We sell built-in kitchens for patios and want our own wall-mounted vent hood to hang over a 36 in grill. Buyers expect a premium product: finish and life outdoors come before cost, but cost still counts. We plan on 1,500 a year.

1. It hangs in a 920 mm gap between wall cabinets. It may stand up to 850 mm out from the wall and be up to 510 mm high.
2. It must overhang the cooking surface on every side. That surface is 780 mm wide and 580 mm deep, and starts 80 mm from the wall.
3. It must move at least 1,000 CFM in free air, into a 10 in (254 mm) round duct going up. The installer fits the collar. On some sites the duct goes straight back through the wall, and the same hood should serve there.
4. The cook must be able to remove the grease filters for washing without tools and with less than 30 N. Collected grease, at least 0.5 L, must be easy to empty.
5. Fan speed and light level are each set by hand from the front. The lamps are two 60 W PAR16 with E26 bases, which our dealers stock.
6. Supply is 115 V on a 15 A circuit; draw no more than 12 A. The cable leaves the wall on the hood's centre line, 76 mm above its lower edge, through a 1/2 in fitting.
7. Walls have 38 mm studs at 406 mm centres, not always centred on the hood. The mounting must hold four times the hood's weight.
8. Two people lift it into place, so it should weigh no more than 45 kg.
9. It stays outdoors all year, in blown rain and frost.
10. With the filters out, fingers must not reach moving parts (ISO 13857). A motor must be replaceable with the hood still on the wall.

## Design

## What the numbers ask for

1,000 CFM is 0.47 m³/s. I size for 1,100 CFM, or 0.52 m³/s. The 254 mm duct has an area of 50,700 mm², so the air in it moves at about 10 m/s. The blower outlets should match that area.

The wall carries the worst load. The hood comes to 48.6 kg, so four times its weight is 1,907 N, held well out from the wall. The other design cases are fan vibration at 1,600 rpm (26.7 Hz), rain coming down the duct, and a greasy filter handled overhead.

## Fitting blowers and filters into one canopy

The body is 914.4 mm wide, 762 mm deep and 457.2 mm high. Blowers hang at the rear under a flat top 380.5 mm deep. From there the front slopes down to an upright band 98 mm high. Compared with a square box, the slope saves about 0.34 m² of 1.21 mm sheet, or 3.2 kg.

| Choice | Alternative | Why it loses |
|---|---|---|
| Two blowers side by side | One blower at the same air speeds | It is √2 larger, so its scroll is 410 mm high, not 290. In a 510 mm hood its underside comes down to 100 mm, where the rear filters reach more than 120 mm |
| Filters as an inverted V at 35° | One slope across the same 551 mm | It rises 551 × tan 35° = 386 mm, into the blowers or through the sloped front |
| Blowers held at top and foot | Hung from the top plate only | Only sheet in bending would resist rocking |

## Moving the air

Each blower has a 180 mm forward-curved wheel, 127 mm long, that draws air from both ends. Tip speed is π × 0.18 × 26.7 = 15.1 m/s, and ρu² = 273 Pa. I expect about 300 Pa from this type of wheel at full flow, still to be tested.

Each scroll outlet is 165 × 153 mm. Two give 50,500 mm², which matches the duct. The outlets span 342 mm together, so the site collar must be a transition piece.

The motor sits mostly inside the wheel's bore on a four-legged bracket, which keeps the blower short. The cheek's 184 mm hole lets the 180 mm wheel out with its motor. The left blower is the right one turned round, so both use the same scroll wrap and the wheels turn opposite ways.

Rain leaves each scroll by a hole at its foot. With the duct to the rear the blowers lie on their front cheeks, and that hole is 76 mm above them. Water would then stand 9 mm deep round the inlet before it ran over the lip towards the motor. Each inlet ring therefore has a 6.5 mm drain in its flange, at what is then the low point.

A rail across the back holds the blowers' feet. The first resonance must lie above running speed; this needs a test.

## Catching grease and letting the filters go

Each of four filters is two identical slatted halves, nested so that the slats of one cover the slots of the other. Air speed in the slots is 0.52 / (4 × 7 × 0.023 × 0.179) = 4.5 m/s. Drops run down the slats and through drain holes into four trays of about 0.16 L.

A filter rests on the lamp channel's wing and on a 10 mm seat. To free it, the cook pushes it 40.6 mm up the slope, where its lower edge clears the seat by about 4 mm and swings down. With dry friction taken as 0.63, the push is 1.5 × 9.81 × (0.57 + 0.63 × 0.82) = 16 N. Without a catch it slides home unaided because tan 35° = 0.70 exceeds 0.63. That margin is small.

A tongue on the pull hooks 8 mm under the seat and holds the lower edge. The upper edge stays down by weight alone: 14.7 × cos 35° / 0.093 m² = 130 Pa of suction would lift it. Badly clogged filters might reach that. As the blowers can pull about 300 Pa, and a lifted filter lets grease and flame past, each needs a spring catch that holds its upper edge and takes up none of the 40.6 mm slide. The cook must pull it shut, as the filter's weight has under 1 N to spare, and the catch and the grease in a clogged filter must together add less than 30 − 16 = 14 N to the push.

## Hanging it on an uneven set of studs

Six pads and a rail, 3.42 mm thick, form the wall face 2.2 mm behind the body. The tallest screw heads reach the same plane, and with the blower plate at the rear they stand 0.3 mm past it; the wall bar described below must hold them clear.

The hood hooks over two 1/4 in lag screws by keyholes 812.8 mm apart. At four times its weight each takes 954 N in shear, which bears on the pad at 954 / (6.35 × 3.42) = 44 N/mm². The rail has 40 mm slots at 50.8 mm pitch. The stretch between usable screw positions is 17.8 mm, so a 38 mm stud always meets one. The rail lies too low to carry the hood alone; the upper screws always need studs or blocking. A separate steel wall bar must therefore hold two bolts in their place and be lagged to whichever studs it crosses. Its section and its way round a rear duct have to be worked out, and it moves the hood out by its thickness, so the rail below needs packing just as thick.

## Materials and processes at 1,500 hoods

| Pieces | Material | Process | What it asks of the shape |
|---|---|---|---|
| Front, sides | 304, 1.21 mm, brushed | Laser, brake, TIG, regrain | One bend radius, mitred flanges |
| Top, rear, two plates | 304, 1.21 mm; blower plate 1.52 mm | Laser or turret; brake where bent | Clinch nuts for threads, slots across joints |
| Rails, ledges, lamp channel, filter stops, boxes | 304, 1.21 mm; blower rail 1.52 mm | Laser, brake | Room for the punch, corner reliefs |
| Pads, wall rail | 304, 3.42 mm | Laser | Flat |
| Filter halves, 12,000 a year | 304, 0.91 mm | Progressive die, walls on the brake | One shape that nests with itself |
| Grease trays | 304, 0.76 mm | Drawn, trimmed | Shallow, round corners, no seam |
| Filter pulls | 304, 0.91 mm | Multi-slide | One constant section |
| Scrolls, cheeks, discs, wheel rings, brackets | Galvanised steel | Laser, rolls, brake | Plain arcs; zinc paint on welds |
| Inlet rings | Galvanised steel, 0.76 mm | Blanked, hole flanged in a die | One radius into the throat |
| Blades, 90,000 a year | Galvanised steel, 0.76 mm | Progressive die | One bend, lugs clinched over the end rings |
| Hubs; knobs | Free-cutting steel, zinc; aluminium 6061 | Turned, drilled, coated | Bores for flatted shafts |

Large panels cannot repay dies at this volume. Blades and filter halves can, because each hood uses many.

Bought parts are the motors, capacitors, wire guards, triac controls, sockets, lamps, fuse holder, terminal block, earth terminals, sealed plugs, cable clips, cord grips and fasteners.

## Order of assembly

1. Press in the clinch nuts and studs. Spot weld pads and rails to the rear panel.
2. Weld front, sides, rails and ledges; regrain the seams. Drill and rivet the top and rear panels.
3. Rivet in the junction box, then fit the control box under the front shelf.
4. Screw both scrolls to the blower plate and lower them through the top notch. Fix their feet and close the rear notch.
5. Wire and shut the box.
6. From below, fit motors with wheels, front guards, lamp bar and lamps, then trays. The filters go in once the hood hangs.

## Check against the brief

The model below doesn't yet have the wall bar, the filter catches, the foot support for a rear duct or guards with closer rings; it can't be released until it has all four.

| Need | Verdict |
|---|---|
| 1. Size | Met: 914.4 of 920 mm wide, 764.2 of 850 deep over the pads, before the wall bar, 459.7 of 510 high over screw heads |
| 2. Overhang | Met: the mouth inside its rim passes the cooking surface by 48 mm at each side, 58 at the rear, less the wall bar's thickness, and 85 in front |
| 3. 1,000 CFM, duct upward | To be tested; sized for 1,100, but the pressure lost in filters and scrolls at that flow is still to be worked out |
| 3. Duct to the rear | Missed: the two plates change places, but the blowers then miss their foot rail. That position needs its own foot support, still to be worked out |
| 4. Filters and grease | Grease met: 0.64 L, against 0.5 L, in lift-out trays. Filters need no tools, but the force is to be tested with the catch and when clogged; 16 N is for a clean filter without a catch |
| 5. Controls and lamps | Met: two knobs under the front edge, two E26 sockets |
| 6. Supply | Met: (2 × 240 + 2 × 60) / 115 = 5.2 A at a power factor of 1, and 12 A only if the motors' fell to 0.36; entry centred 76.2 mm up |
| 7. Studs | Partly missed: the rail finds any stud, but the upper fixings can miss them until the wall bar is added |
| 7. Four times the weight | To be tested; only the pad's bearing stress is worked out. The screws' pull-out and the strength of bar, pads and welds must follow |
| 8. 45 kg | Missed by 3.6 kg. The wall pads, rails and trays add to it. The filters are therefore packed apart and fitted once it hangs, which leaves 48.6 − 4 × 1.5 = 42.6 kg to lift; the catches and the foot support for a rear duct may add 2.4 kg at most. This stays open: the buyer must be asked whether the 45 kg may exclude the filters; if not, at least 3.6 kg must come out of the hood |
| 9. Weather | To be tested in spray and frost, cut galvanised edges included; rain in the scrolls drains to the filters and trays. Down an open duct, 6 mm of rain would fill the two rear trays, which lie under the scrolls' drains, so the duct needs a rain cap |
| 10. Guards | Not shown: 7.9 mm gaps, 27 mm from the wheel, pass the 20 mm asked for gaps up to 8 mm, but wider slots need 80 mm and 0.1 mm is too little for wire tolerance. The guard's rings must stand closer |
| 10. Motor change | Met: it comes out from below once filters and lamp bar are removed |
| Cost | Not costed; parts, dies and labour must be priced before release |

design.py (build123d, millimetres) builds the pieces and their assembly, and ends with product, the parts list, where each made piece names the folder of its shop programs. Its other words: bodies: what moves as one, the first standing still; joins: how the copies of a body hold; joints: a tree, each at 0 in the pose drawn; holds_by: the pair that keeps a setting, or hand, or load; lifts_off: kept on by its weight, or free to be pulled out; stops: copies that meet at the end of a range; cables: drawn only; order: each copy with the way it comes from, and how far; show: about six seconds of the product at work; stands: false if it is held, hung or bolted down; mounted: what a wall, door or bench holds; set: formed after fitting; yearly: how many are made in a year; spec: the ratings, loads, sizes and flows of such a product. Part 1 of 2:

FILE: design.py
"""Outdoor kitchen vent hood, 36 in. x runs along the wall, the back is y = 0, the lower rim is z = 0."""
from math import cos, pi, radians, sin, tan

from build123d import *


SIDES = (1, -1)

# Sheet
T, R = 1.21, 1.5
BEND = R + T
GAP, RELIEF = 0.3, 1
M4, SCREW_HOLE, CLINCH_HOLE, CLINCH_EDGE, RIVET_HOLE = 4, 4.5, 5.4, 7, 3.4
SHORT_SLOT, WIDE_SLOT = (7, SCREW_HOLE), (8, 5)  # where screws meet bent or welded pieces

# Shell
WIDTH, DEPTH, HEIGHT = 914.4, 762, 457.2
BAND, TOP_DEPTH, FLANGE = 98, 380.5, 16
RIM, STRIP = 19, 48  # round the mouth; down the back of the top panel
INNER_X = WIDTH / 2 - T
PANEL_X = WIDTH / 2 - BEND - GAP
RIVET_INSET = 8.5
RIVET_X, RIVET_Y = WIDTH / 2 - RIVET_INSET, RIVET_INSET - TOP_DEPTH
FRONT_RIVETS = [(162.5 * (i - 2.5), RIVET_Y) for i in range(6)]
SIDE_RIVETS = [-10 - 111 * i for i in range(4)]
TOP_RIVETS = FRONT_RIVETS + [(s * RIVET_X, y) for s in SIDES for y in SIDE_RIVETS]
REAR_RIVETS = [70 + 112 * i for i in range(4)]  # heights
STRIP_RIVETS = [(s * x, HEIGHT - 39) for s in SIDES for x in (340, 425)]
CORNER_HOLES = [(s * (WIDTH / 2 - 25.4 - 19.05 * i), HEIGHT - 24) for s in SIDES for i in range(3)]  # for the wall spacer, an accessory
ENTRY_D, ENTRY_Z = 44.5, 76.2  # cable entry

# Wall face: six pads and a rail stand clear of all heads. The hood hooks on two 1/4 in lag screws, and the rail meets 16 in studs wherever they stand
WALL_HOLE, KEYHOLE_D, KEYHOLE_DROP, STUD_PITCH = 7, 15, 14, 406.4
WALL_SLOT, WALL_PITCH = (40, WALL_HOLE), STUD_PITCH / 8
PAD_T, PAD_W, PAD_H, PAD_TOP = 3.42, 114, 48, 16.5
PAD_ROWS = [86 + 152.4 * i for i in range(3)]
PAD_X = WIDTH / 2 - FLANGE - GAP
WALL_RAIL_H, WALL_RAIL_Z = 28, 132
WALL_SLOTS = [(WALL_PITCH * i, WALL_RAIL_Z) for i in range(-8, 9)]

# Blower plate and blank plate
PLATE_W, PLATE_D, PLATE_T, LAP = 648, 283, 1.52, 12.7
PLATE_PITCH = 127
PLATE_LIP, PLATE_R = 22, 1.6
LIP_SCREWS = [(s * 124, -12) for s in SIDES]
SCREW_X, SCREW_Y = 2.5 * PLATE_PITCH, -275
BAY_X, BAY_Y = SCREW_X - CLINCH_EDGE, -SCREW_Y - CLINCH_EDGE  # the notch under either plate
PLATE_SCREWS = [(PLATE_PITCH * (i - 2.5), SCREW_Y) for i in range(6)] + [(s * SCREW_X, SCREW_Y + PLATE_PITCH * i) for s in SIDES for i in (1, 2)]
OUTLET_X, OUTLET_Y, OUTLET_W, OUTLET_D, LOBE_D = 88.5, -130, 165, 153, 196
BLOWER_SCREWS_X, BLOWER_SCREW_Y = (25.5, 152), 101.6
KNOCKOUT_X, KNOCKOUT_D = 263, 22.2  # 1/2 in conduit fitting
COLLAR_HOLE = 3.6  # for the 10 in duct collar, which is fitted on site
COLLAR_ROWS = (-9.5, -253)  # the rear row stands 2 further in, clear of the lip's bend
COLLAR_HOLES = [(x, y) for x in (86, 162) for y in COLLAR_ROWS] + [(208, -36.5 - 89 * i) for i in range(3)]

# Filter bank: an inverted V. "Slope" sizes run down from the edge of the ridge
MID_Y = -389.5
TILT, RIDGE_Y, RIDGE_Z = 35, 44, 172.5  # so steep that a dry filter slides home by its weight
WING, FILTER_TOP, SEAT_FROM, SEAT_TO, GUIDE_TO = 54, 36, 229, 239, 219
FILTER_W, FILTER_L, FILTER_H, FILTER_T, FILTER_R = 405, 229, 25, 0.91, 1
FILTER_BEND = FILTER_R + FILTER_T
FILTER_PLAY, FILTER_WALL = 1, 22
SLOTS, SLOT_PITCH, SLOT_W, SLOT_L, LIP, LIP_RELIEF = 7, 55, 23, 179, 6, 2
SLOTS_X = [SLOT_PITCH * (i - (SLOTS - 1) / 2 + 0.25) for i in range(SLOTS)]
DRAIN_D, DRAIN_INSET = 6, 7
DRAINS = [(x - SLOT_PITCH / 2, s * (FILTER_L / 2 - DRAIN_INSET)) for x in SLOTS_X for s in SIDES]
PULL_W, PULL_FOOT, PULL_H, PULL_LIP, HOOK_GAP, HOOK_L, HOOK_LAP = 140, 20, 25, 10, 4.5, 13, 8
STOP_W, STOP_H, STOP_X = 60, 40, 225
TROUGH_Z, REAR_SHELF_Z, FRONT_SHELF_Z, FALL = 4, 45, 60, 3  # the shelves drain into the trays
TRAY_L, TRAY_W, TRAY_H, TRAY_T, TRAY_R, TRAY_CORNER, TRAY_RIM, TRAY_EAR = 424, 27.5, 16, 0.76, 2.5, 8, 3.5, 15
LEDGE_X = FILTER_W + FILTER_T + 2 * FILTER_PLAY
CHANNEL_L = 864
CHANNEL_SCREW_X, CHANNEL_SCREW_Y = 422, 28
LOOM_X, LOOM_STUD = 424, 125

# Lamps, controls and their boxes (length, width, height)
LAMP_X, LAMP_D, LAMP_L, LAMP_DROP, LAMP_HOLE = 228.6, 51, 73, 14, 56  # PAR16
E26_D, E26_L, E26_PITCH = 26.4, 22, 3.63
SOCKET_D, SOCKET_H, SOCKET_SCREW_X, SOCKET_EAR = 38, 37, 27, 1.5
LAMP_COVER = (600, 82, LAMP_L - LAMP_DROP + SOCKET_H - E26_L)
CONTROL_COVER, JUNCTION_BOX = (200, 52, 32), (300, 66, 42)
TAB, TAB_SCREW, LID_LIP = 18, 10, 10
CONTROLS_X, CONTROLS_Y = 315, 37  # the knobs reach down to the rim, with 25 of finger room round them
FUSE_X, KNOBS_X, SHELF_GRIP_X = -82, (-32, 38), 82
CONTROL_W, CONTROL_H, BUSH_D, BUSH_L, PEG_D, PEG_X = 40, 22, 10, 8, 3, 13
SPINDLE_D, SPINDLE_FLAT = 6.35, 2.4  # 1/4 in flatted control shaft
KNOB_D, KNOB_H, KNOB_BORE, KNOB_BORE_L, KNOB_SCREW_Z, KNOB_EDGE = 25, 19, 6.4, 13, 6, 1
KNOB_POINT = 0.3 * KNOB_BORE
KNOB_DROP = BUSH_L + 1
BOX_Z = 84
ENTRY_Y = ENTRY_Z - BOX_Z
BOX_RIVETS = [(s * 136, y) for s in SIDES for y in (20, -20)]
BLOCK_X, BLOCK_STUD_X, BLOCK_EAR, POLE_PITCH, EARTH_X, EARTH_T = 50, 27, 4, 9, -40, 0.8
CAPACITOR, CAPACITOR_X, CAPACITOR_Y, EAR = (38, 30, 20), 105, -18, 1.5
BOX_STUDS = [(BLOCK_X - BLOCK_STUD_X, 0), (BLOCK_X + BLOCK_STUD_X, 0), (EARTH_X, 0), *[(s * CAPACITOR_X, CAPACITOR_Y) for s in SIDES]]
PLUG_W, PLUG_D, PLUG_Y, GRIP_Y, PORT_Z = 20, 14, 16, -13, 20
FUSE_HOLE, FUSE_L = 12.7, 26  # panel holder for a 5 x 20 fuse

# About the axis, outlet wall toward -x
SCROLL_T, SCROLL_W, DROP = 0.76, OUTLET_D, 150
SCROLL_IN, SCROLL_DOWN, SCROLL_OUT, SCROLL_UP, TONGUE_X = 160, 140, 120, 99, -45
SCROLL_RADII, TONGUE_R = (144, 122, 107), 4
SCROLL_DRAIN_X, SCROLL_DRAIN_D, RING_DRAIN_Y = -9, 6.5, -88.5  # the ring's drain lies just inside the cheek's hole
CHEEK_MARGIN, CHEEK_FLANGE, CHEEK_FLANGE_END, CHEEK_HOLE = 4.5, 34, 25, 184
FOOT_X, FOOT_Y, FOOT_EDGE = (-61, 38), -146, 8
AXIS_X, AXIS_Z = OUTLET_X - OUTLET_W / 2 + SCROLL_IN, HEIGHT - T - DROP
INLET_D, THROAT_D, BELL_R, GUARD_SCREW_R = 216, 144, 10, 101
BRACKET_T, BRACKET_R, BRACKET_D, LEG_W, LEG_KNEE, CRANK, CRANK_ANGLE = 3.42, 3.5, 80, 16, 67, 10, 30
GUARD_WIRE, GUARD_PITCH, GUARD_H, GUARD_EYE = 1.6, 9.5, 15, 2  # gaps under 8, more than 20 from the wheel (ISO 13857)
MOTOR_D, MOTOR_L, MOTOR_SCREW_R, LEAD_HOLE, SHAFT_D, SHAFT_FLAT = 84, 78, 30, 16, 8, 3.3
CHEEK_Z = SCROLL_W / 2 + T
MOTOR_Z = CHEEK_Z + SCROLL_T + CRANK
BLADES, BLADE_L, BLADE_T, BLADE_ROOT, BLADE_LEAN = 30, 127, 0.76, 73, 20
BLADE_LEG, BLADE_R, BLADE_TURN, BLADE_TIP = 8, 6, 75, 2
LUG_X, LUG_W, LUG_L, LUG_R = 4, 5, 3, 0.2
NOTCH, NOTCH_W, SLOT_PLAY = 4, 1.4, 0.3
RING_D, RING_BORE, RING_T, DISC_D = 180, THROAT_D, 0.91, 161
HUB_D, HUB_L, HUB_FLANGE_D, HUB_FLANGE, SPIGOT_D, SPIGOT_L, HUB_RIVET_R, HUB_SCREW_Z = 18, 17, 40, 3, 14, 2, 14.5, 11
HUB_EDGE, SET_SCREW_L = 0.5, 6
CLIP_D, CLIP_Y = 8, 11

FLIP = Rot(180, 0, 0)
ON_BASE = (Align.CENTER, Align.CENTER, Align.MIN)


def polar(radius, count, start):
    return [Rot(0, 0, start + 360 / count * i) * Pos(radius, 0) for i in range(count)]


def slope(down, up=0):
    """The (y, z) of a point that lies so far down the filters' slope, and so far above it."""
    a = radians(TILT)
    return RIDGE_Y + down * cos(a) + up * sin(a), RIDGE_Z - down * sin(a) + up * cos(a)


# A filter rests against the trough's wall, and is pushed up as far as the lamp cover
TROUGH_Y = slope(FILTER_TOP + FILTER_L + FILTER_T - FILTER_BEND, FILTER_H - FILTER_BEND)[0] + FILTER_BEND
FILTER_LIFT = (slope(FILTER_TOP + FILTER_BEND, FILTER_BEND)[0] - FILTER_BEND - LAMP_COVER[1] / 2) / cos(radians(TILT))
TRAY_Y = (TROUGH_Y + slope(SEAT_TO)[0]) / 2
REAR_SHELF = Pos(0, TROUGH_Y, REAR_SHELF_Z) * Rot(FALL, 0, 0)
FRONT_SHELF = Pos(0, -TROUGH_Y, FRONT_SHELF_Z) * Rot(-FALL, 0, 0)
LEDGE_STUDS = [Pos(LOOM_X, s * slope(LOOM_STUD)[0], slope(LOOM_STUD)[1]) * Rot(-s * TILT, 0, 0) for s in SIDES]
GUARD_SCREWS, MOTOR_SCREWS, HUB_RIVETS = polar(GUARD_SCREW_R, 4, 45), polar(MOTOR_SCREW_R, 4, 0), polar(HUB_RIVET_R, 3, 30)
BLADE_SEATS = [at * Rot(0, 0, BLADE_LEAN) for at in polar(BLADE_ROOT, BLADES, 0)]


def section(points, t=T, r=R):
    """A cut through bent sheet. One face runs through the points; the metal lies to its left."""
    legs = [(Vector(b) - Vector(a)).normalized() for a, b in zip(points, points[1:])]
    normals = [Vector(-leg.Y, leg.X) for leg in (legs[0], *legs, legs[-1])]
    back = [Vector(p) + (m + n) * (t / (1 + m.dot(n))) for p, m, n in zip(points, normals, normals[1:])]
    radii = r if isinstance(r, tuple) else [r] * len(legs)
    with BuildSketch() as cut:
        Polygon(*points, *back[::-1], align=None)
        for a, b, near, far, inside in zip(legs, legs[1:], points[1:], back[1:], radii):
            left = a.cross(b).Z > 0
            fillet(cut.vertices().sort_by_distance(near)[0], inside + t * left)
            fillet(cut.vertices().sort_by_distance(far)[0], inside + t * (not left))
    return cut.sketch


def flange(a, b, high, tab=0, t=T, r=R):
    """A flange bent up along a-b from a sheet on z = 0 that lies to the left. A tab turns outward at its top."""
    along = Vector(b) - Vector(a)
    top = [(0, high - t), (tab, high - t)] if tab else [(0, high)]
    with BuildPart() as part:
        with BuildSketch(Plane(b, along.cross(Vector(0, 0, 1)), -along)):
            add(section([(-r - t - RELIEF, 0), (0, 0), *top], t, r))
        extrude(amount=along.length)
    return part.part


def pan(length, width, high, tab=0, t=T, r=R):
    """A floor with four walls and relieved corners; tabs on the end walls."""
    x, y, corner = length / 2, width / 2, r + t + RELIEF
    with BuildPart() as part:
        with BuildSketch():
            Rectangle(length - 2 * corner, width - 2 * corner)
        extrude(amount=t)
        with PolarLocations(0, 2):
            add(flange((corner - x, -y), (x - corner, -y), high, 0, t, r))
            add(flange((x, corner - y), (x, y - corner), high, tab, t, r))
    return part.part


def bore(plane, places, d, depth=3 * T):
    """Round cutters, or slots of (length, width), that reach to both sides of a plane."""
    with BuildPart() as part:
        with BuildSketch(plane), Locations(*places):
            if isinstance(d, tuple):
                SlotOverall(*d)
            else:
                Circle(d / 2)
        extrude(amount=depth, both=True)
    return part.part


# ---- Shell

def make_front_panel():
    with BuildPart() as part:
        with BuildSketch(Plane.YZ):
            add(section([(FLANGE - TOP_DEPTH, HEIGHT), (-TOP_DEPTH, HEIGHT), (-DEPTH, BAND), (-DEPTH, 0), (RIM - DEPTH, 0)]))
        extrude(amount=INNER_X, both=True)
        for z, y in ((0, BEND - DEPTH), (HEIGHT, T - TOP_DEPTH)):  # mitres
            with BuildSketch(Plane.XY.offset(z)):
                Polygon((INNER_X, y), (INNER_X, y + RIM), (INNER_X - RIM, y + RIM), align=None)
                mirror(about=Plane.YZ)
            extrude(amount=T, both=True, mode=Mode.SUBTRACT)
        add(bore(Plane.XY.offset(HEIGHT), FRONT_RIVETS, RIVET_HOLE), mode=Mode.SUBTRACT)
    return part.part


def make_left_side():
    """Lies on its outer face: x runs toward the wall, y up."""
    corner, run = BEND + RELIEF, (DEPTH - TOP_DEPTH) / (HEIGHT - BAND)
    rim_end, top_end = BEND + R + GAP - DEPTH, BEND + GAP - TOP_DEPTH
    with BuildPart() as part:
        with BuildSketch() as web:
            Polygon((-DEPTH, BEND), (-corner, BEND), (-corner, HEIGHT - BEND), (-TOP_DEPTH - BEND * run, HEIGHT - BEND), (-DEPTH, BAND), align=None)
            fillet(web.vertices().sort_by_distance((-DEPTH, BAND))[0], BEND)
        extrude(amount=T)
        add(flange((rim_end, 0), (-corner, 0), RIM))
        add(flange((0, corner), (0, HEIGHT - corner), FLANGE))
        add(flange((-corner, HEIGHT), (top_end, HEIGHT), FLANGE))
        for y, x in ((0, rim_end), (HEIGHT, top_end)):  # mitres
            with BuildSketch(Plane.XZ.offset(-y)):
                Polygon((x, BEND), (x + RIM, BEND + RIM), (x, BEND + RIM), align=None)
            extrude(amount=T, both=True, mode=Mode.SUBTRACT)
        add(bore(Plane.XZ.offset(-HEIGHT), [(x, RIVET_INSET) for x in SIDE_RIVETS], RIVET_HOLE), mode=Mode.SUBTRACT)
        add(bore(Plane.YZ, [(y, RIVET_INSET) for y in REAR_RIVETS], RIVET_HOLE), mode=Mode.SUBTRACT)
    return part.part


def make_right_side():
    return mirror(make_left_side(), Plane.XY)


def notched_panel(near, far):
    """A panel from y = -near to -far, with the notch and the screw holes that either plate fits."""
    with BuildSketch() as panel:
        with Locations((0, -near)):
            Rectangle(2 * PANEL_X, far - near, align=(Align.CENTER, Align.MAX))
        RectangleRounded(2 * BAY_X, 2 * BAY_Y, 1, mode=Mode.SUBTRACT)
        with Locations(*PLATE_SCREWS):
            Circle(CLINCH_HOLE / 2, mode=Mode.SUBTRACT)
    return panel.sketch


def make_top_panel():
    """Lies on its outer face."""
    inner, outer = PLATE_W / 2 + 2 * GAP, WIDTH / 2 - FLANGE - GAP
    with BuildPart() as part:
        with BuildSketch():
            add(notched_panel(BEND, TOP_DEPTH - 2))
            with Locations(*TOP_RIVETS):
                Circle(RIVET_HOLE / 2, mode=Mode.SUBTRACT)
        extrude(amount=T)
        add(flange((outer, 0), (inner, 0), STRIP))
        add(flange((-inner, 0), (-outer, 0), STRIP))
        for holes, d in ((STRIP_RIVETS, RIVET_HOLE), (CORNER_HOLES, WALL_HOLE)):
            add(bore(Plane.XZ, [(x, HEIGHT - T - z) for x, z in holes], d), mode=Mode.SUBTRACT)
    return part.part


def hanger():
    """A keyhole whose head is a slot on the stud line, and a second slot further in."""
    with BuildSketch() as holes:
        with Locations((STUD_PITCH, 0), (STUD_PITCH - WALL_PITCH, 0)):
            SlotOverall(*WALL_SLOT)
        with Locations((STUD_PITCH, -KEYHOLE_DROP)):
            Circle(KEYHOLE_D / 2)
            Rectangle(WALL_HOLE, KEYHOLE_DROP, align=(Align.CENTER, Align.MIN))
    return holes.sketch


def make_wall_pad():
    with BuildPart() as part:
        with BuildSketch():
            with Locations((PAD_X, PAD_TOP)):
                RectangleRounded(PAD_W, PAD_H, 2, align=(Align.MAX, Align.MAX))
            add(hanger(), mode=Mode.SUBTRACT)
        extrude(amount=PAD_T / 2, both=True)
    return part.part


def make_wall_rail():
    with BuildPart() as part:
        with BuildSketch():
            RectangleRounded(2 * PAD_X, WALL_RAIL_H, 2)
            with Locations(*[(x, 0) for x, _ in WALL_SLOTS]):
                SlotOverall(*WALL_SLOT, mode=Mode.SUBTRACT)
        extrude(amount=PAD_T)
    return part.part


def make_rear_panel():
    """Lies on its outer face, with y = 0 at the top."""
    tall, half = HEIGHT - T, WIDTH / 2 - RIM - GAP
    rivets = [(s * RIVET_X, z) for s in SIDES for z in REAR_RIVETS] + STRIP_RIVETS + [(x, BOX_Z + y) for x, y in BOX_RIVETS]
    with BuildPart() as part:
        with BuildSketch():
            add(notched_panel(BEND + GAP, tall - BEND))
            for holes, d in ((rivets, RIVET_HOLE), (CORNER_HOLES, WALL_HOLE), ([(0, ENTRY_Z)], ENTRY_D)):
                with Locations(*[(x, z - tall) for x, z in holes]):
                    Circle(d / 2, mode=Mode.SUBTRACT)
            with Locations(*[(x, z - tall) for x, z in WALL_SLOTS]):
                SlotOverall(*WALL_SLOT, mode=Mode.SUBTRACT)
            with Locations(*[(0, z - tall) for z in PAD_ROWS]):
                add(hanger(), mode=Mode.SUBTRACT)
                add(hanger().mirror(Plane.YZ), mode=Mode.SUBTRACT)
        extrude(amount=T)
        add(flange((-half, -tall), (half, -tall), RIM))
    return part.part


def plate():
    """The outline and slots that both plates share, so that they can change places for a rear outlet."""
    with BuildSketch() as outline:
        RectangleRounded(PLATE_W, PLATE_D, 1, align=(Align.CENTER, Align.MAX))
        with Locations(*PLATE_SCREWS):
            SlotOverall(*WIDE_SLOT, rotation=90, mode=Mode.SUBTRACT)
    return outline.sketch


def make_blank_plate():
    with BuildPart() as part:
        with BuildSketch():
            add(plate())
            with Locations(*LIP_SCREWS):
                SlotOverall(*WIDE_SLOT, rotation=90, mode=Mode.SUBTRACT)
        extrude(amount=T)
    return part.part


def make_blower_plate():
    half = BAY_X - RELIEF
    with BuildPart() as part:
        extrude(plate(), PLATE_T, dir=(0, 0, 1))
        # A lip, turned down into the rear notch, is screwed to the blank plate
        Box(2 * (half + PLATE_R), 2 * (T + PLATE_R + PLATE_T + RELIEF), PLATE_T, align=ON_BASE, mode=Mode.SUBTRACT)
        add(flange((half, -T), (-half, -T), PLATE_LIP, 0, PLATE_T, PLATE_R).mirror(Plane.XY.offset(PLATE_T / 2)))
        add(bore(Plane.XZ, LIP_SCREWS, CLINCH_HOLE), mode=Mode.SUBTRACT)
        with BuildSketch():
            with Locations((OUTLET_X, OUTLET_Y)):
                Circle(LOBE_D / 2)
                Rectangle(OUTLET_W, LOBE_D, mode=Mode.INTERSECT)
                Rectangle(OUTLET_W, OUTLET_D)
            with Locations(*[(x, OUTLET_Y + s * BLOWER_SCREW_Y) for x in BLOWER_SCREWS_X for s in SIDES]):
                SlotOverall(*SHORT_SLOT, rotation=90)
            with Locations(*COLLAR_HOLES):
                Circle(COLLAR_HOLE / 2)
            with Locations((KNOCKOUT_X, OUTLET_Y)):
                Circle(KNOCKOUT_D / 2)
            mirror(about=Plane.YZ)
        extrude(amount=PLATE_T, mode=Mode.SUBTRACT)
        with BuildSketch(Plane.XY.offset(PLATE_T)):  # scribed border
            Rectangle(PLATE_W - 2 * LAP + GAP, PLATE_D - LAP + GAP / 2, align=(Align.CENTER, Align.MAX))
            Rectangle(PLATE_W - 2 * LAP - GAP, PLATE_D - LAP - GAP / 2, align=(Align.CENTER, Align.MAX), mode=Mode.SUBTRACT)
        extrude(amount=-GAP, mode=Mode.SUBTRACT)
    return part.part

def make_blower_rail():
    """Takes the lag screws and the blowers' feet, and roofs the junction box"""
    wall, front = -2 * T, OUTLET_Y + CHEEK_Z
    low, foot = WALL_RAIL_Z - WALL_RAIL_H / 2 + BEND, AXIS_Z + FOOT_Y
    edge = foot + 1.5 * FOOT_EDGE
    with BuildPart() as part:
        with BuildSketch(Plane.YZ):
            add(section([(wall, low), (wall, edge + (wall - front) * tan(radians(FALL))), (front, edge), (front, foot - FOOT_EDGE)], PLATE_T, PLATE_R))
        extrude(amount=INNER_X, both=True)
        add(bore(Plane.XZ.offset(-wall), WALL_SLOTS, WALL_SLOT), mode=Mode.SUBTRACT)
        add(bore(Plane.XZ.offset(-front), [(s * (AXIS_X + x), foot) for s in SIDES for x in FOOT_X], CLINCH_HOLE), mode=Mode.SUBTRACT)
    return part.part


# ---- Filter bank, about its ridge

def rail(span, shelf):
    """From the shell inward: flange, shelf, trough for the trays, filter seat."""
    top = shelf + (span - TROUGH_Y) * tan(radians(FALL))
    with BuildPart() as part:
        with BuildSketch(Plane.YZ):
            add(section([(span, top - FLANGE), (span, top), (TROUGH_Y, shelf), (TROUGH_Y, TROUGH_Z),
                         (slope(SEAT_TO)[0], TROUGH_Z), slope(SEAT_TO), slope(SEAT_FROM)]))
        extrude(amount=INNER_X, both=True)
    return part.part


def make_rear_rail():
    return rail(-MID_Y - 2 * T, REAR_SHELF_Z)

def make_front_rail():
    """The control box hangs under its shelf, outside the exhaust."""
    screws = [s * (CONTROL_COVER[0] / 2 + TAB_SCREW) for s in SIDES]
    with BuildPart() as part:
        add(rail(DEPTH + MID_Y - T, FRONT_SHELF_Z), rotation=(0, 0, 180))
        for holes, d in ((screws, CLINCH_HOLE), ([SHELF_GRIP_X], KNOCKOUT_D)):
            add(bore(Plane(FRONT_SHELF), [(CONTROLS_X + x, -CONTROLS_Y) for x in holes], d), mode=Mode.SUBTRACT)
    return part.part


def make_filter_stop():
    """Stands on a shelf, so that a raised filter can't slide over it."""
    with BuildPart() as part:
        with BuildSketch(Plane.YZ):
            add(section([(0, STOP_H), (0, 0), (RIM, 0)]))
        extrude(amount=STOP_W / 2, both=True)
    return part.part


def tray_form(inset):
    """The tray's outside, or with an inset of its thickness the room in it, up to the rim's face."""
    high, wide = TRAY_H - TRAY_T, 2 * (TRAY_EAR + TRAY_R)
    with BuildPart() as part:
        with BuildSketch(Plane.XY.offset(inset)):
            RectangleRounded(TRAY_L - 2 * inset, TRAY_W - 2 * inset, TRAY_CORNER - inset)
        extrude(amount=high)
        foot = part.faces().sort_by(Axis.Z)
        floor, mouth = foot[0].edges(), foot[-1].edges()
        with Locations((0, 0, high + inset)):
            Box(TRAY_L + wide, TRAY_W + wide, TRAY_H, align=ON_BASE)
        fillet(floor, TRAY_R + TRAY_T - inset)
        fillet([e for e in part.edges() if any((e @ 0.5 - m @ 0.5).length < 1e-4 for m in mouth)], TRAY_R + inset)
    return part.part


def make_grease_tray():
    """Drawn without a seam. The ears place it along the trough; a finger goes through the notch in each and lifts it by the rim"""
    length = TRAY_L + 2 * TRAY_EAR
    with BuildPart() as part:
        with BuildSketch() as outline:
            Rectangle(length, TRAY_W + 2 * TRAY_RIM)
            with GridLocations(length, 0, 2, 1):
                Circle(TRAY_EAR - TRAY_RIM, mode=Mode.SUBTRACT)
            corners = outline.vertices().group_by(Axis.X)
            fillet(corners[0] + corners[-1], TRAY_R)
        extrude(amount=TRAY_H)
        add(tray_form(0), mode=Mode.INTERSECT)
        add(tray_form(TRAY_T), mode=Mode.SUBTRACT)
    return part.part


def roof(down):
    """The ridge and both slopes, from front to rear."""
    y, z = slope(down)
    return [(-y, z), (-RIDGE_Y, RIDGE_Z), (RIDGE_Y, RIDGE_Z), (y, z)]


def make_side_ledge():
    """Shuts the end of the bank, guides the filters and carries the lamp channel and a cable."""
    with BuildPart() as part:
        with BuildSketch(Plane.YZ.offset(LEDGE_X + BEND)):
            add(section(roof(SEAT_TO - BEND)))
        extrude(amount=INNER_X - LEDGE_X - BEND)
        guide = flange((LEDGE_X, GUIDE_TO), (LEDGE_X, FILTER_TOP), FILTER_H).moved(Pos(0, RIDGE_Y, RIDGE_Z) * Rot(-TILT, 0, 0))
        add([guide, guide.mirror(Plane.XZ)])
        add(bore(Plane.XY.offset(RIDGE_Z), [(CHANNEL_SCREW_X, s * CHANNEL_SCREW_Y) for s in SIDES], CLINCH_HOLE), mode=Mode.SUBTRACT)
        add([bore(Plane(at), [(0, 0)], M4) for at in LEDGE_STUDS], mode=Mode.SUBTRACT)
    return part.part


def make_lamp_channel():
    ends = [(s * CHANNEL_SCREW_X, y * CHANNEL_SCREW_Y) for s in SIDES for y in SIDES]
    tabs = [(s * (LAMP_COVER[0] / 2 + TAB_SCREW), 0) for s in SIDES]
    with BuildPart() as part:
        with BuildSketch(Plane.YZ):
            add(section(roof(WING)[::-1]))
        extrude(amount=CHANNEL_L / 2, both=True)
        for holes, d in ((ends, WIDE_SLOT), (tabs, SHORT_SLOT), ([(s * LAMP_X, 0) for s in SIDES], LAMP_HOLE)):
            add(bore(Plane.XY.offset(RIDGE_Z), holes, d), mode=Mode.SUBTRACT)
    return part.part


def make_filter_half():
    """Two halves nest face to face, so that the slats of one cover the slots of the other."""
    with BuildPart() as part:
        add(pan(FILTER_W, FILTER_L, FILTER_WALL, 0, FILTER_T, FILTER_R))
        with BuildSketch():
            with Locations(*[(x, 0) for x in SLOTS_X]):
                Rectangle(SLOT_W + 2 * (FILTER_BEND + RELIEF), SLOT_L + 2 * LIP_RELIEF)
            with Locations(*DRAINS):
                Circle(DRAIN_D / 2)
        extrude(amount=FILTER_T, mode=Mode.SUBTRACT)
        with Locations(*[(x, 0) for x in SLOTS_X]), PolarLocations(0, 2):
            add(flange((-SLOT_W / 2, -SLOT_L / 2), (-SLOT_W / 2, SLOT_L / 2), LIP, 0, FILTER_T, FILTER_R))
    return part.part


def make_filter_pull():
    """A grip under the filter. Its tongue, whose tip is y = 0, slides under the seat and holds the filter down."""
    grip = -HOOK_L - PULL_FOOT
    with BuildPart() as part:
        with BuildSketch(Plane.YZ):
            add(section([(0, -HOOK_GAP), (-HOOK_L, -HOOK_GAP), (-HOOK_L, 0), (grip, 0), (grip, -PULL_H), (grip - PULL_LIP, -PULL_H)], FILTER_T, FILTER_R))
        extrude(amount=PULL_W / 2, both=True)
    return part.part


# ---- Wiring boxes and knob

def wiring_box(length, width, high, hole=CLINCH_HOLE):
    """An open box with a screw tab at each end. Its corners and reliefs are TIG-welded shut; the beads are left off"""
    with BuildPart() as part:
        add(pan(length, width, high, TAB))
        with Locations((0, 0, BEND + RELIEF)):  # above the reliefs, the walls shut the corners
            with GridLocations(0, width - T, 1, 2):
                Box(length, T, high - BEND - RELIEF, align=ON_BASE)
            with GridLocations(length - T, 0, 2, 1):
                Box(T, width - 2 * T - RELIEF, high - 2 * (BEND + RELIEF), align=ON_BASE)
        add(bore(Plane.XY.offset(high), [(s * (length / 2 + TAB_SCREW), 0) for s in SIDES], hole), mode=Mode.SUBTRACT)
    return part.part


def make_control_cover():
    with BuildPart() as part:
        add(wiring_box(*CONTROL_COVER, SHORT_SLOT))
        for holes, d in ((KNOBS_X, BUSH_D + GAP), ([x - PEG_X for x in KNOBS_X], PEG_D + GAP), ([FUSE_X], FUSE_HOLE)):
            add(bore(Plane.XY, [(x, 0) for x in holes], d), mode=Mode.SUBTRACT)
    return part.part


def make_lamp_cover():
    with BuildPart() as part:
        add(wiring_box(*LAMP_COVER))
        add(bore(Plane.XY, [(s * LAMP_X + e * SOCKET_SCREW_X, 0) for s in SIDES for e in SIDES], CLINCH_HOLE), mode=Mode.SUBTRACT)
        with Locations((-LAMP_COVER[0] / 2, 0, PORT_Z)):
            Box(4 * T, PLUG_D + GAP, PLUG_W + GAP, mode=Mode.SUBTRACT)
    return part.part


def make_junction_box():
    """Each end takes a motor's plug and a cord grip; the top is closed."""
    with BuildPart() as part:
        add(wiring_box(*JUNCTION_BOX))
        for holes, d in ((BOX_RIVETS, RIVET_HOLE), (BOX_STUDS, M4), ([(0, ENTRY_Y)], KNOCKOUT_D)):
            add(bore(Plane.XY, holes, d), mode=Mode.SUBTRACT)
        add(bore(Plane.YZ, [(GRIP_Y, PORT_Z)], KNOCKOUT_D, JUNCTION_BOX[0]), mode=Mode.SUBTRACT)
        with Locations((0, PLUG_Y, PORT_Z)):
            Box(JUNCTION_BOX[0], PLUG_D + GAP, PLUG_W + GAP, mode=Mode.SUBTRACT)
    return part.part


def make_box_lid():
    """Its lip laps the box's top."""
    length, width, _ = JUNCTION_BOX
    with BuildPart() as part:
        with BuildSketch(Plane.YZ):
            add(section([(-width / 2, 0), (width / 2 + R, 0), (width / 2 + R, -LID_LIP)]))
        extrude(amount=length / 2 + TAB, both=True)
        add(bore(Plane.XY, [(s * (length / 2 + TAB_SCREW), 0) for s in SIDES], SHORT_SLOT), mode=Mode.SUBTRACT)
    return part.part


def make_knob():
    with BuildPart() as part:
        Cylinder(KNOB_D / 2, KNOB_H, align=(Align.CENTER, Align.CENTER, Align.MAX))
        chamfer(part.edges().filter_by(GeomType.CIRCLE), KNOB_EDGE)
        add(stack(-KNOB_BORE_L - KNOB_POINT, (0, KNOB_BORE, KNOB_POINT), (KNOB_BORE, KNOB_BORE_L)), mode=Mode.SUBTRACT)
        with BuildSketch(Plane.YZ), Locations((0, -KNOB_SCREW_Z)):
            Circle(M4 / 2)
        extrude(amount=KNOB_D, mode=Mode.SUBTRACT)
    return part.part


# ---- Blower

def make_scroll_wrap():
    """A spiral of three arcs from the tongue round to the outlet wall. Rain and grease drain onto the filters."""
    top, lip = DROP - GAP, OUTLET_W - SCROLL_IN
    with BuildPart() as part:
        with BuildSketch():
            add(section([(lip, top), (TONGUE_X, SCROLL_UP), (SCROLL_OUT, SCROLL_UP), (SCROLL_OUT, -SCROLL_DOWN), (-SCROLL_IN, -SCROLL_DOWN), (-SCROLL_IN, top)],
                        SCROLL_T, (TONGUE_R, *SCROLL_RADII[::-1])))
        extrude(amount=SCROLL_W / 2, both=True)
        add(bore(Plane.XZ.offset(SCROLL_DOWN), [(SCROLL_DRAIN_X, 0)], SCROLL_DRAIN_D), mode=Mode.SUBTRACT)
    return part.part


def make_left_cheek():
    """The flange lies under the outlet's lobe; the rear cheek's foot is screwed to the blower rail."""
    m, top = CHEEK_MARGIN, DROP - BEND
    left, bottom, right = -SCROLL_IN - m, -SCROLL_DOWN - m, SCROLL_OUT + m
    with BuildPart() as part:
        with BuildSketch():
            with BuildLine():
                FilletPolyline((left, top), (left, bottom), (right, bottom), (right, top), (CHEEK_FLANGE_END, top),
                               radius=[SCROLL_RADII[0] + m, SCROLL_RADII[1] + m, right - CHEEK_FLANGE_END - m])
                Line((CHEEK_FLANGE_END, top), (left, top))
            make_face()
            with Locations((sum(FOOT_X) / 2, FOOT_Y - FOOT_EDGE)):
                RectangleRounded(FOOT_X[1] - FOOT_X[0] + 3 * FOOT_EDGE, 5 * FOOT_EDGE, 4, align=(Align.CENTER, Align.MIN))
            with Locations(*[(x, FOOT_Y) for x in FOOT_X]):
                SlotOverall(*WIDE_SLOT, rotation=90, mode=Mode.SUBTRACT)
            Circle(CHEEK_HOLE / 2, mode=Mode.SUBTRACT)
            with Locations(*GUARD_SCREWS):
                Circle(CLINCH_HOLE / 2, mode=Mode.SUBTRACT)
        extrude(amount=T)
        add(flange((CHEEK_FLANGE_END, DROP), (left, DROP), CHEEK_FLANGE))
        add(bore(Plane.XZ.offset(-DROP), [(x - AXIS_X, BLOWER_SCREW_Y - SCROLL_W / 2) for x in BLOWER_SCREWS_X], CLINCH_HOLE), mode=Mode.SUBTRACT)
    return part.part


def make_right_cheek():
    return mirror(make_left_cheek(), Plane.XY)


def make_inlet_ring():
    """A bell mouth that leads into the wheel's bore. Its flange lies on z = 0, and drains the scroll when the duct goes to the rear."""
    with BuildPart() as part:
        with BuildSketch(Plane.XZ):
            add(section([(THROAT_D / 2 + SCROLL_T, SCROLL_T - BELL_R - 0.2), (THROAT_D / 2 + SCROLL_T, 0), (INLET_D / 2, 0)], SCROLL_T, BELL_R - SCROLL_T))
        revolve()
        with Locations(*GUARD_SCREWS):
            Hole(SCREW_HOLE / 2)
        with Locations((0, RING_DRAIN_Y)):
            Hole(SCROLL_DRAIN_D / 2)
    return part.part


def make_motor_bracket():
    """A spider with four cranked legs. The motor bears on z = 0."""
    heel = LEG_KNEE + CRANK / tan(radians(CRANK_ANGLE))
    with BuildPart() as leg:
        with BuildSketch(Plane.XZ):
            add(section([(0, 0), (LEG_KNEE, 0), (heel, -CRANK), (INLET_D / 2, -CRANK)], BRACKET_T, BRACKET_R))
        extrude(amount=LEG_W / 2, both=True)
    with BuildPart() as part:
        Cylinder(BRACKET_D / 2, BRACKET_T, align=ON_BASE)
        with PolarLocations(0, 4, 45):
            add(leg.part)
        Hole(LEAD_HOLE / 2)
        with Locations(*MOTOR_SCREWS, *GUARD_SCREWS):
            Hole(SCREW_HOLE / 2)
    return part.part


def make_blade(clinched=True):
    """Forward curved. Its notch locks into the disc; a lug at each end is clinched over a ring."""
    reach, turn = (BLADE_R + BLADE_T) * tan(radians(BLADE_TURN / 2)), radians(BLADE_TURN)
    knee, rise = BLADE_LEG + reach, BLADE_L / 2 + RING_T
    straight = rise + LUG_L - 2 * LUG_R + pi / 2 * (LUG_R + BLADE_T / 2)
    with BuildPart() as part:
        with BuildSketch():
            add(section([(knee + (reach + BLADE_TIP) * cos(turn), -(reach + BLADE_TIP) * sin(turn)), (knee, 0), (0, 0)], BLADE_T, BLADE_R))
        extrude(amount=BLADE_L / 2)
        with BuildSketch(Plane.YZ.offset(LUG_X)):
            if clinched:
                add(section([(0, 0), (0, rise), (LUG_L, rise)], BLADE_T, LUG_R))
            else:
                Rectangle(BLADE_T, straight, align=(Align.MAX, Align.MIN))
        extrude(amount=LUG_W / 2, both=True)
        mirror(about=Plane.XY)
        Box(2 * NOTCH, 2 * BLADE_T, NOTCH_W, mode=Mode.SUBTRACT)
    return part.part


def make_wheel_ring():
    with BuildPart() as part:
        with BuildSketch():
            Circle(RING_D / 2)
            Circle(RING_BORE / 2, mode=Mode.SUBTRACT)
            with Locations(*[at * Pos(LUG_X, -BLADE_T / 2) for at in BLADE_SEATS]):
                Rectangle(LUG_W + SLOT_PLAY, BLADE_T + SLOT_PLAY, mode=Mode.SUBTRACT)
        extrude(amount=RING_T / 2, both=True)
    return part.part


def make_wheel_disc():
    with BuildPart() as part:
        with BuildSketch():
            Circle(DISC_D / 2)
            Circle((SPIGOT_D + GAP / 2) / 2, mode=Mode.SUBTRACT)
            with Locations(*HUB_RIVETS):
                Circle(RIVET_HOLE / 2, mode=Mode.SUBTRACT)
            with Locations(*[at * Pos(NOTCH, -BLADE_T / 2) for at in BLADE_SEATS]):
                Rectangle(BLADE_LEG, BLADE_T + SLOT_PLAY, align=(Align.MIN, Align.CENTER), mode=Mode.SUBTRACT)
        extrude(amount=T / 2, both=True)
    return part.part


def make_hub():
    """The disc seats on z = 0."""
    with BuildPart() as part:
        with BuildSketch(Plane.XZ):
            Polygon((SHAFT_D / 2, SPIGOT_L), (SHAFT_D / 2, -HUB_L), (HUB_D / 2, -HUB_L), (HUB_D / 2, -HUB_FLANGE), (HUB_FLANGE_D / 2, -HUB_FLANGE),
                    (HUB_FLANGE_D / 2, 0), (SPIGOT_D / 2, 0), (SPIGOT_D / 2, SPIGOT_L), align=None)
        revolve()
        ends = part.edges().filter_by(GeomType.CIRCLE).group_by(Axis.Z)
        chamfer([ends[0].sort_by(SortBy.RADIUS)[-1], *ends[-1]], HUB_EDGE)
        with Locations(*HUB_RIVETS):
            Hole(RIVET_HOLE / 2)
        with BuildSketch(Plane.XZ), Locations((0, -HUB_SCREW_Z)):
            Circle(M4 / 2)
        extrude(amount=-HUB_D, mode=Mode.SUBTRACT)
    return part.part


# ---- Bought parts

def stack(z, *steps, hole=0):
    """A round part from z upward: each step is (diameter, length) or (lower diameter, upper diameter, length)."""
    outline = [(hole / 2, z)]
    for *d, length in steps:
        outline += [(d[0] / 2, z), (d[-1] / 2, z + length)]
        z += length
    with BuildPart() as part:
        with BuildSketch(Plane.XZ):
            Polygon(*dict.fromkeys(outline), (hole / 2, z), align=None)
        revolve()
    return part.part


def make_screw(length):
    """ISO 7380 M4"""
    with BuildPart() as part:
        add(stack(-length, (M4, length), (7.6, 2.2)))
        fillet(part.edges().sort_by(Axis.Z)[-1], 1.9)
        with BuildSketch(Plane.XY.offset(0.9)):
            RegularPolygon(1.25, 6, major_radius=False)
        extrude(amount=2, mode=Mode.SUBTRACT)
    return part.part


def make_rivet(grip):
    with BuildPart() as part:
        add(stack(-grip - 1.9, (5.6, 1.9), (3.2, grip), (5.6, 1.9)))
        rims = part.edges().filter_by(GeomType.CIRCLE).sort_by(Axis.Z)
        fillet([rims[0], rims[-1]], 1.8)
    return part.part


def make_nut(thread, flats, high):
    with BuildPart() as part:
        with BuildSketch():
            RegularPolygon(flats / 2, 6, major_radius=False)
            Circle(thread / 2, mode=Mode.SUBTRACT)
        extrude(amount=high)
    return part.part


def make_motor():
    """Its mounting face is z = 0."""
    with BuildPart() as part:
        add(stack(-MOTOR_L - 4, (30, 4), (MOTOR_D - 8, MOTOR_D, 4), (MOTOR_D, MOTOR_L - 4), (LEAD_HOLE - 2, 6)))
        with Locations((0, 0, -MOTOR_L)):
            Hole(SHAFT_D / 2 + 0.05, 20)
        with BuildSketch(), Locations(*MOTOR_SCREWS):
            Circle(M4 / 2)
        extrude(amount=-10, mode=Mode.SUBTRACT)
    return part.part


def make_motor_shaft():
    end = MOTOR_Z + HUB_L + 3
    with BuildPart() as part:
        add(stack(-end, (SHAFT_D - 0.02, end - MOTOR_L + 19.9)))
        with Locations((0, SHAFT_FLAT, -end)):
            Box(SHAFT_D, SHAFT_D, HUB_L, align=(Align.CENTER, Align.MIN, Align.MIN), mode=Mode.SUBTRACT)
    return part.part


def make_inlet_guard():
    """Wire rings, welded on four spokes whose eyes lie on z = 0."""
    flat = [(6 + GUARD_PITCH * i, GUARD_H) for i in range(9)]
    skirt = [(flat[-1][0] + 6.5 * i, GUARD_H - 6 * i) for i in (1, 2)]
    with BuildPart() as spoke:
        with BuildSketch(Plane.XZ):
            add(section([(4, GUARD_H - GUARD_EYE), (flat[-1][0] - 0.5, GUARD_H - GUARD_EYE), (GUARD_SCREW_R - 5.5, 0), (GUARD_SCREW_R - 3, 0)], GUARD_EYE, 1))
        extrude(amount=GUARD_EYE / 2, both=True)
        with Locations((GUARD_SCREW_R, 0)):
            add(stack(0, (10, GUARD_EYE), hole=SCREW_HOLE))
    with BuildPart() as part:
        with BuildSketch(Plane.XZ), Locations(*flat, *skirt):
            Circle(GUARD_WIRE / 2)
        revolve()
        with PolarLocations(0, 4, 45):
            add(spoke.part)
    return part.part


def make_capacitor():
    """Its ear goes on a stud at the origin."""
    with BuildPart() as part:
        Box(12, 16, EAR, align=ON_BASE)
        Hole(SCREW_HOLE / 2)
        with Locations((0, 8)):
            Box(*CAPACITOR, align=(Align.CENTER, Align.MIN, Align.MIN))
    return part.part

def make_lead_clip():
    """Its ear goes under a screw at the origin."""
    with BuildPart() as part:
        with BuildSketch(Plane.YZ):
            with Locations((CLIP_Y, 0)):
                Rectangle(CLIP_Y + 4, EAR, align=(Align.MAX, Align.MIN))
            with Locations((CLIP_Y, CLIP_D / 2 + EAR)):
                Circle(CLIP_D / 2 + EAR)
                Circle(CLIP_D / 2 - 0.1, mode=Mode.SUBTRACT)
        extrude(amount=5, both=True)
        Hole(SCREW_HOLE / 2)
    return part.part


def make_control():
    with BuildPart() as part:
        Box(CONTROL_W, CONTROL_W, CONTROL_H, align=ON_BASE)
        add(stack(-BUSH_L, (BUSH_D, BUSH_L)))
        with Locations((-PEG_X, 0)):
            add(stack(-2, (PEG_D, 2)))
        with Locations((CONTROL_W / 2, 0, CONTROL_H / 2)), GridLocations(0, 12, 1, 3):
            Box(14, 6.3, 0.8)  # 1/4 in blade terminals
        Hole(SPINDLE_D / 2 + 0.05, 10)
    return part.part


def make_control_shaft():
    end = KNOB_DROP + KNOB_BORE_L - 1
    with BuildPart() as part:
        add(stack(-end, (SPINDLE_D, end + 9.9)))
        with Locations((SPINDLE_FLAT, 0, -end)):
            Box(SPINDLE_D, SPINDLE_D, KNOB_BORE_L - 2, align=(Align.MIN, Align.CENTER, Align.MIN), mode=Mode.SUBTRACT)
    return part.part


def make_socket():
    """Its strap is on z = 0."""
    high = SOCKET_H - T
    with BuildPart() as part:
        with BuildSketch():
            SlotOverall(2 * SOCKET_SCREW_X + 14, 14)
            with GridLocations(2 * SOCKET_SCREW_X, 0, 2, 1):
                Circle(SCREW_HOLE / 2, mode=Mode.SUBTRACT)
        extrude(amount=SOCKET_EAR)
        add(stack(0, (SOCKET_D, high)))
        with Locations((0, 0, 8)):
            Box(8, SOCKET_D + 8, 4)  # terminals
        with Locations((0, 0, high)):
            Hole(E26_D / 2, E26_L)
    return part.part


def make_lamp():
    return stack(0, (E26_D, E26_L + 3), (E26_D, 30, 14), (30, LAMP_D, LAMP_L - E26_L - 25), (LAMP_D, 6), (LAMP_D, 44, 2))

def make_terminal_block():
    with BuildPart() as part:
        with BuildSketch():
            Rectangle(2 * BLOCK_STUD_X + 12, 20)
            with GridLocations(2 * BLOCK_STUD_X, 0, 2, 1):
                Circle(SCREW_HOLE / 2, mode=Mode.SUBTRACT)
        extrude(amount=BLOCK_EAR)
        Box(4 * POLE_PITCH, 20, 16, align=ON_BASE)
    return part.part


def make_plug():
    """The panel's outer face is z = 0."""
    with BuildPart() as part:
        Box(PLUG_W, PLUG_D, 28)
        Box(PLUG_W + 4, PLUG_D + 4, 2, align=ON_BASE)
        with BuildSketch(Plane.XY.offset(-T)):
            Rectangle(PLUG_W + GAP + 1, 6)  # barbs
        extrude(amount=-3, taper=12)
    return part.part


# ---- Places

TOP = Pos(0, 0, HEIGHT - T)
REAR = Plane((0, -T, HEIGHT - T), (-1, 0, 0), (0, 1, 0)).location
INWARD = Rot(0, 180, 0)
BANK = Pos(0, MID_Y, 0)
SLOPES = [BANK * Rot(0, 0, turn) * Pos(0, RIDGE_Y, RIDGE_Z) * Rot(-TILT, 0, 0) for turn in (180, 0)]
FILTERS = [at * Pos(s * (FILTER_W + FILTER_T + FILTER_PLAY) / 2 - FILTER_T / 2, FILTER_TOP + FILTER_L / 2) for at in SLOPES for s in SIDES]
NESTED = Pos(FILTER_T, FILTER_T, FILTER_H) * Rot(0, 180, 0)
LAMP_BOX = BANK * Pos(0, 0, RIDGE_Z + LAMP_COVER[2]) * FLIP
PULLS = [at * Pos(0, SEAT_FROM + HOOK_LAP - FILTER_TOP - FILTER_L / 2) for at in FILTERS]
SHELVES = [BANK * FRONT_SHELF * Rot(0, 0, 180), BANK * REAR_SHELF]
TRAYS = [BANK * Pos(s * INNER_X / 2, y * TRAY_Y, TROUGH_Z) for y in (-1, 1) for s in SIDES]
PADS = [Pos(0, PAD_T / 2 - T, z) * Rot(0, 0, turn) * Rot(90, 0, 0) for z in PAD_ROWS for turn in (0, 180)]
LEDGES = [BANK * Rot(0, 0, turn) for turn in (0, 180)]
CONTROL_SHELF = BANK * FRONT_SHELF * Pos(CONTROLS_X, -CONTROLS_Y)
CONTROL_BOX = CONTROL_SHELF * Pos(0, 0, -T - CONTROL_COVER[2])
MAINS_BOX = Pos(0, -2 * T, BOX_Z) * Rot(90, 0, 0)
BOXES = {"Lamp cover-1": (LAMP_BOX, LAMP_COVER), "Junction box-1": (MAINS_BOX, JUNCTION_BOX)}
BOX_ENDS = [MAINS_BOX * Pos(s * JUNCTION_BOX[0] / 2, 0, PORT_Z) * Rot(0, 90 * s, 0) for s in SIDES]
GRIPS = [MAINS_BOX * Pos(0, ENTRY_Y), *[at * Pos(0, GRIP_Y) * INWARD for at in BOX_ENDS], CONTROL_SHELF * Pos(SHELF_GRIP_X, 0) * INWARD]
PLUGS = [at * Pos(0, PLUG_Y) for at in BOX_ENDS]
LAMP_PLUG = LAMP_BOX * Pos(-LAMP_COVER[0] / 2, 0, PORT_Z) * Rot(0, -90, 0)
SOCKETS = [LAMP_BOX * Pos(s * LAMP_X, 0, T) for s in SIDES]
CONTROLS = [CONTROL_BOX * Pos(x, 0, T) for x in KNOBS_X]
KNOBS = [at * Pos(0, 0, -KNOB_DROP) for at in CONTROLS]
FUSE = CONTROL_BOX * Pos(FUSE_X, 0)
BLOCK, EARTH = MAINS_BOX * Pos(BLOCK_X, 0, T), MAINS_BOX * Pos(EARTH_X, 0, T)
CAPACITORS = [MAINS_BOX * Pos(s * CAPACITOR_X, CAPACITOR_Y, T) for s in SIDES]
# Each stud: its place, and the thickness under its nut. The cables take the first three on the ledges
STUDS = [*zip([MAINS_BOX * Pos(p) for p in BOX_STUDS], (BLOCK_EAR, BLOCK_EAR, EARTH_T, EAR, EAR)),
         *[(at * p, EAR) for at in LEDGES for p in LEDGE_STUDS[::-1]]]
LOOM_CLIPS = [at * Pos(0, 0, T) * Rot(0, 0, -90) for at, _ in STUDS[5:8]]
# The left blower is the right one turned round; both motors face the front
SCROLLS = [Pos(s * AXIS_X, OUTLET_Y, AXIS_Z) * Rot(0, 0, 90 - 90 * s) * Rot(90, 0, 0) for s in SIDES]
AXES = [Pos(s * AXIS_X, OUTLET_Y, AXIS_Z) * Rot(90, 0, 0) for s in SIDES]
MOTORS = [at * Pos(0, 0, MOTOR_Z) for at in AXES]
FRONT_INLETS, REAR_INLETS = ([at * side * Pos(0, 0, CHEEK_Z) for at in AXES] for side in (Location(), INWARD))
FRONT_GUARDS, REAR_GUARDS = [at * Pos(0, 0, SCROLL_T + BRACKET_T) for at in FRONT_INLETS], [at * Pos(0, 0, SCROLL_T) for at in REAR_INLETS]
HUBS = [at * Pos(0, 0, -T / 2) for at in AXES]
CLIPS = [at * p * Pos(0, 0, GUARD_EYE) * Rot(0, 0, -90) for at, p in zip(FRONT_GUARDS, GUARD_SCREWS[:1:-1])]
FRONT_CHEEKS, REAR_CHEEKS = ("Left cheek-1", "Right cheek-2"), ("Right cheek-1", "Left cheek-2")

# Each screw in a clinch nut: its job, the piece that carries the nut, its place on that piece, the thickness that it clamps
FIXINGS = [
    *[("top", "Top panel-1", TOP * Pos(p), PLATE_T) for p in PLATE_SCREWS],
    *[("rear", "Rear panel-1", REAR * Pos(p), T) for p in PLATE_SCREWS],
    *[("rear", "Blower plate-1", REAR * Pos(p), T) for p in LIP_SCREWS],
    *[("foot", "Blower rail-1", Pos(s * (AXIS_X + x), OUTLET_Y + CHEEK_Z, AXIS_Z + FOOT_Y) * Rot(90, 0, 0), T) for s in SIDES for x in FOOT_X],
    *[("blower", cheek, TOP * Pos(s * x, OUTLET_Y + y * BLOWER_SCREW_Y), PLATE_T)
      for y, cheeks in ((-1, FRONT_CHEEKS), (1, REAR_CHEEKS)) for s, cheek in zip(SIDES, cheeks) for x in BLOWER_SCREWS_X],
    *[("guard", cheek, at * p, SCROLL_T + GUARD_EYE) for at, cheek in zip(REAR_INLETS, REAR_CHEEKS) for p in GUARD_SCREWS],
    *[("channel", f"Side ledge-{n}", BANK * Pos(s * CHANNEL_SCREW_X, y * CHANNEL_SCREW_Y, RIDGE_Z) * FLIP, T) for n, s in enumerate(SIDES, 1) for y in SIDES],
    *[("socket", "Lamp cover-1", at * Pos(s * SOCKET_SCREW_X, 0), SOCKET_EAR) for at in SOCKETS for s in SIDES],
    *[(box, box, at * Pos(s * (size[0] / 2 + TAB_SCREW), 0, size[2]), T) for box, (at, size) in BOXES.items() for s in SIDES],
    *[("controls", "Front rail-1", CONTROL_SHELF * Pos(s * (CONTROL_COVER[0] / 2 + TAB_SCREW), 0, -T) * FLIP, T) for s in SIDES],
    *[("bracket", FRONT_CHEEKS[n], at * p, SCROLL_T + BRACKET_T + GUARD_EYE + EAR * (i == 3 - n)) for n, at in enumerate(FRONT_INLETS) for i, p in enumerate(GUARD_SCREWS)],
]
THICK = ("Blower plate-1", "Blower rail-1")
RIVETS = {
    "top": [Pos(x, y, HEIGHT) for x, y in TOP_RIVETS],
    "rear": [Pos(s * RIVET_X, 0, z) * Rot(-90, 0, 0) for s in SIDES for z in REAR_RIVETS],
    "strip": [Pos(x, 0, z) * Rot(-90, 0, 0) for x, z in STRIP_RIVETS],
    "box": [MAINS_BOX * Pos(x, y, T) for x, y in BOX_RIVETS],
}

if __name__ == "__main__":
    ledge, half, knob = make_side_ledge(), make_filter_half(), make_knob()
    pad, pull, stop, tray, inlet = make_wall_pad(), make_filter_pull(), make_filter_stop(), make_grease_tray(), make_inlet_ring()
    wrap, left_cheek, right_cheek, guard, bracket = make_scroll_wrap(), make_left_cheek(), make_right_cheek(), make_inlet_guard(), make_motor_bracket()
    blade, ring, disc, hub = make_blade(), make_wheel_ring(), make_wheel_disc(), make_hub()
    screw, long_screw, rivet, hub_rivet, nut = make_screw(6), make_screw(12), make_rivet(2 * T), make_rivet(T + HUB_FLANGE), make_nut(M4, 7, 5)
    clinch_nut, set_screw = stack(-0.9, (CLINCH_HOLE, 0.9), (7.9, 2), hole=4), stack(-SET_SCREW_L, (3.1, 4, 0.5), (4, SET_SCREW_L - 0.5))
    cord_grip = stack(-2, (27, 2), (KNOCKOUT_D - 0.1, T), (KNOCKOUT_D + 1, KNOCKOUT_D - 1, 5), (16, 6), hole=10)
    fuse_holder = stack(-20, (12, 18), (16, 2), (FUSE_HOLE - 0.1, T), (FUSE_HOLE + 1, FUSE_HOLE - 1, 5), (10, FUSE_L - T - 5))
    assembly = Compound(children=[
        Location() * make_front_panel(),  # Front panel-1
        Plane.YZ.offset(-WIDTH / 2).location * make_left_side(),  # Left side-1
        Plane.YZ.offset(WIDTH / 2).location * make_right_side(),  # Right side-1
        TOP * INWARD * make_top_panel(),  # Top panel-1
        REAR * INWARD * make_rear_panel(),  # Rear panel-1
        TOP * make_blower_plate(),  # Blower plate-1
        REAR * make_blank_plate(),  # Blank plate-1
        *[at * pad for at in PADS],  # Wall pad
        Pos(0, -T, WALL_RAIL_Z) * Rot(-90, 0, 0) * make_wall_rail(),  # Wall rail-1
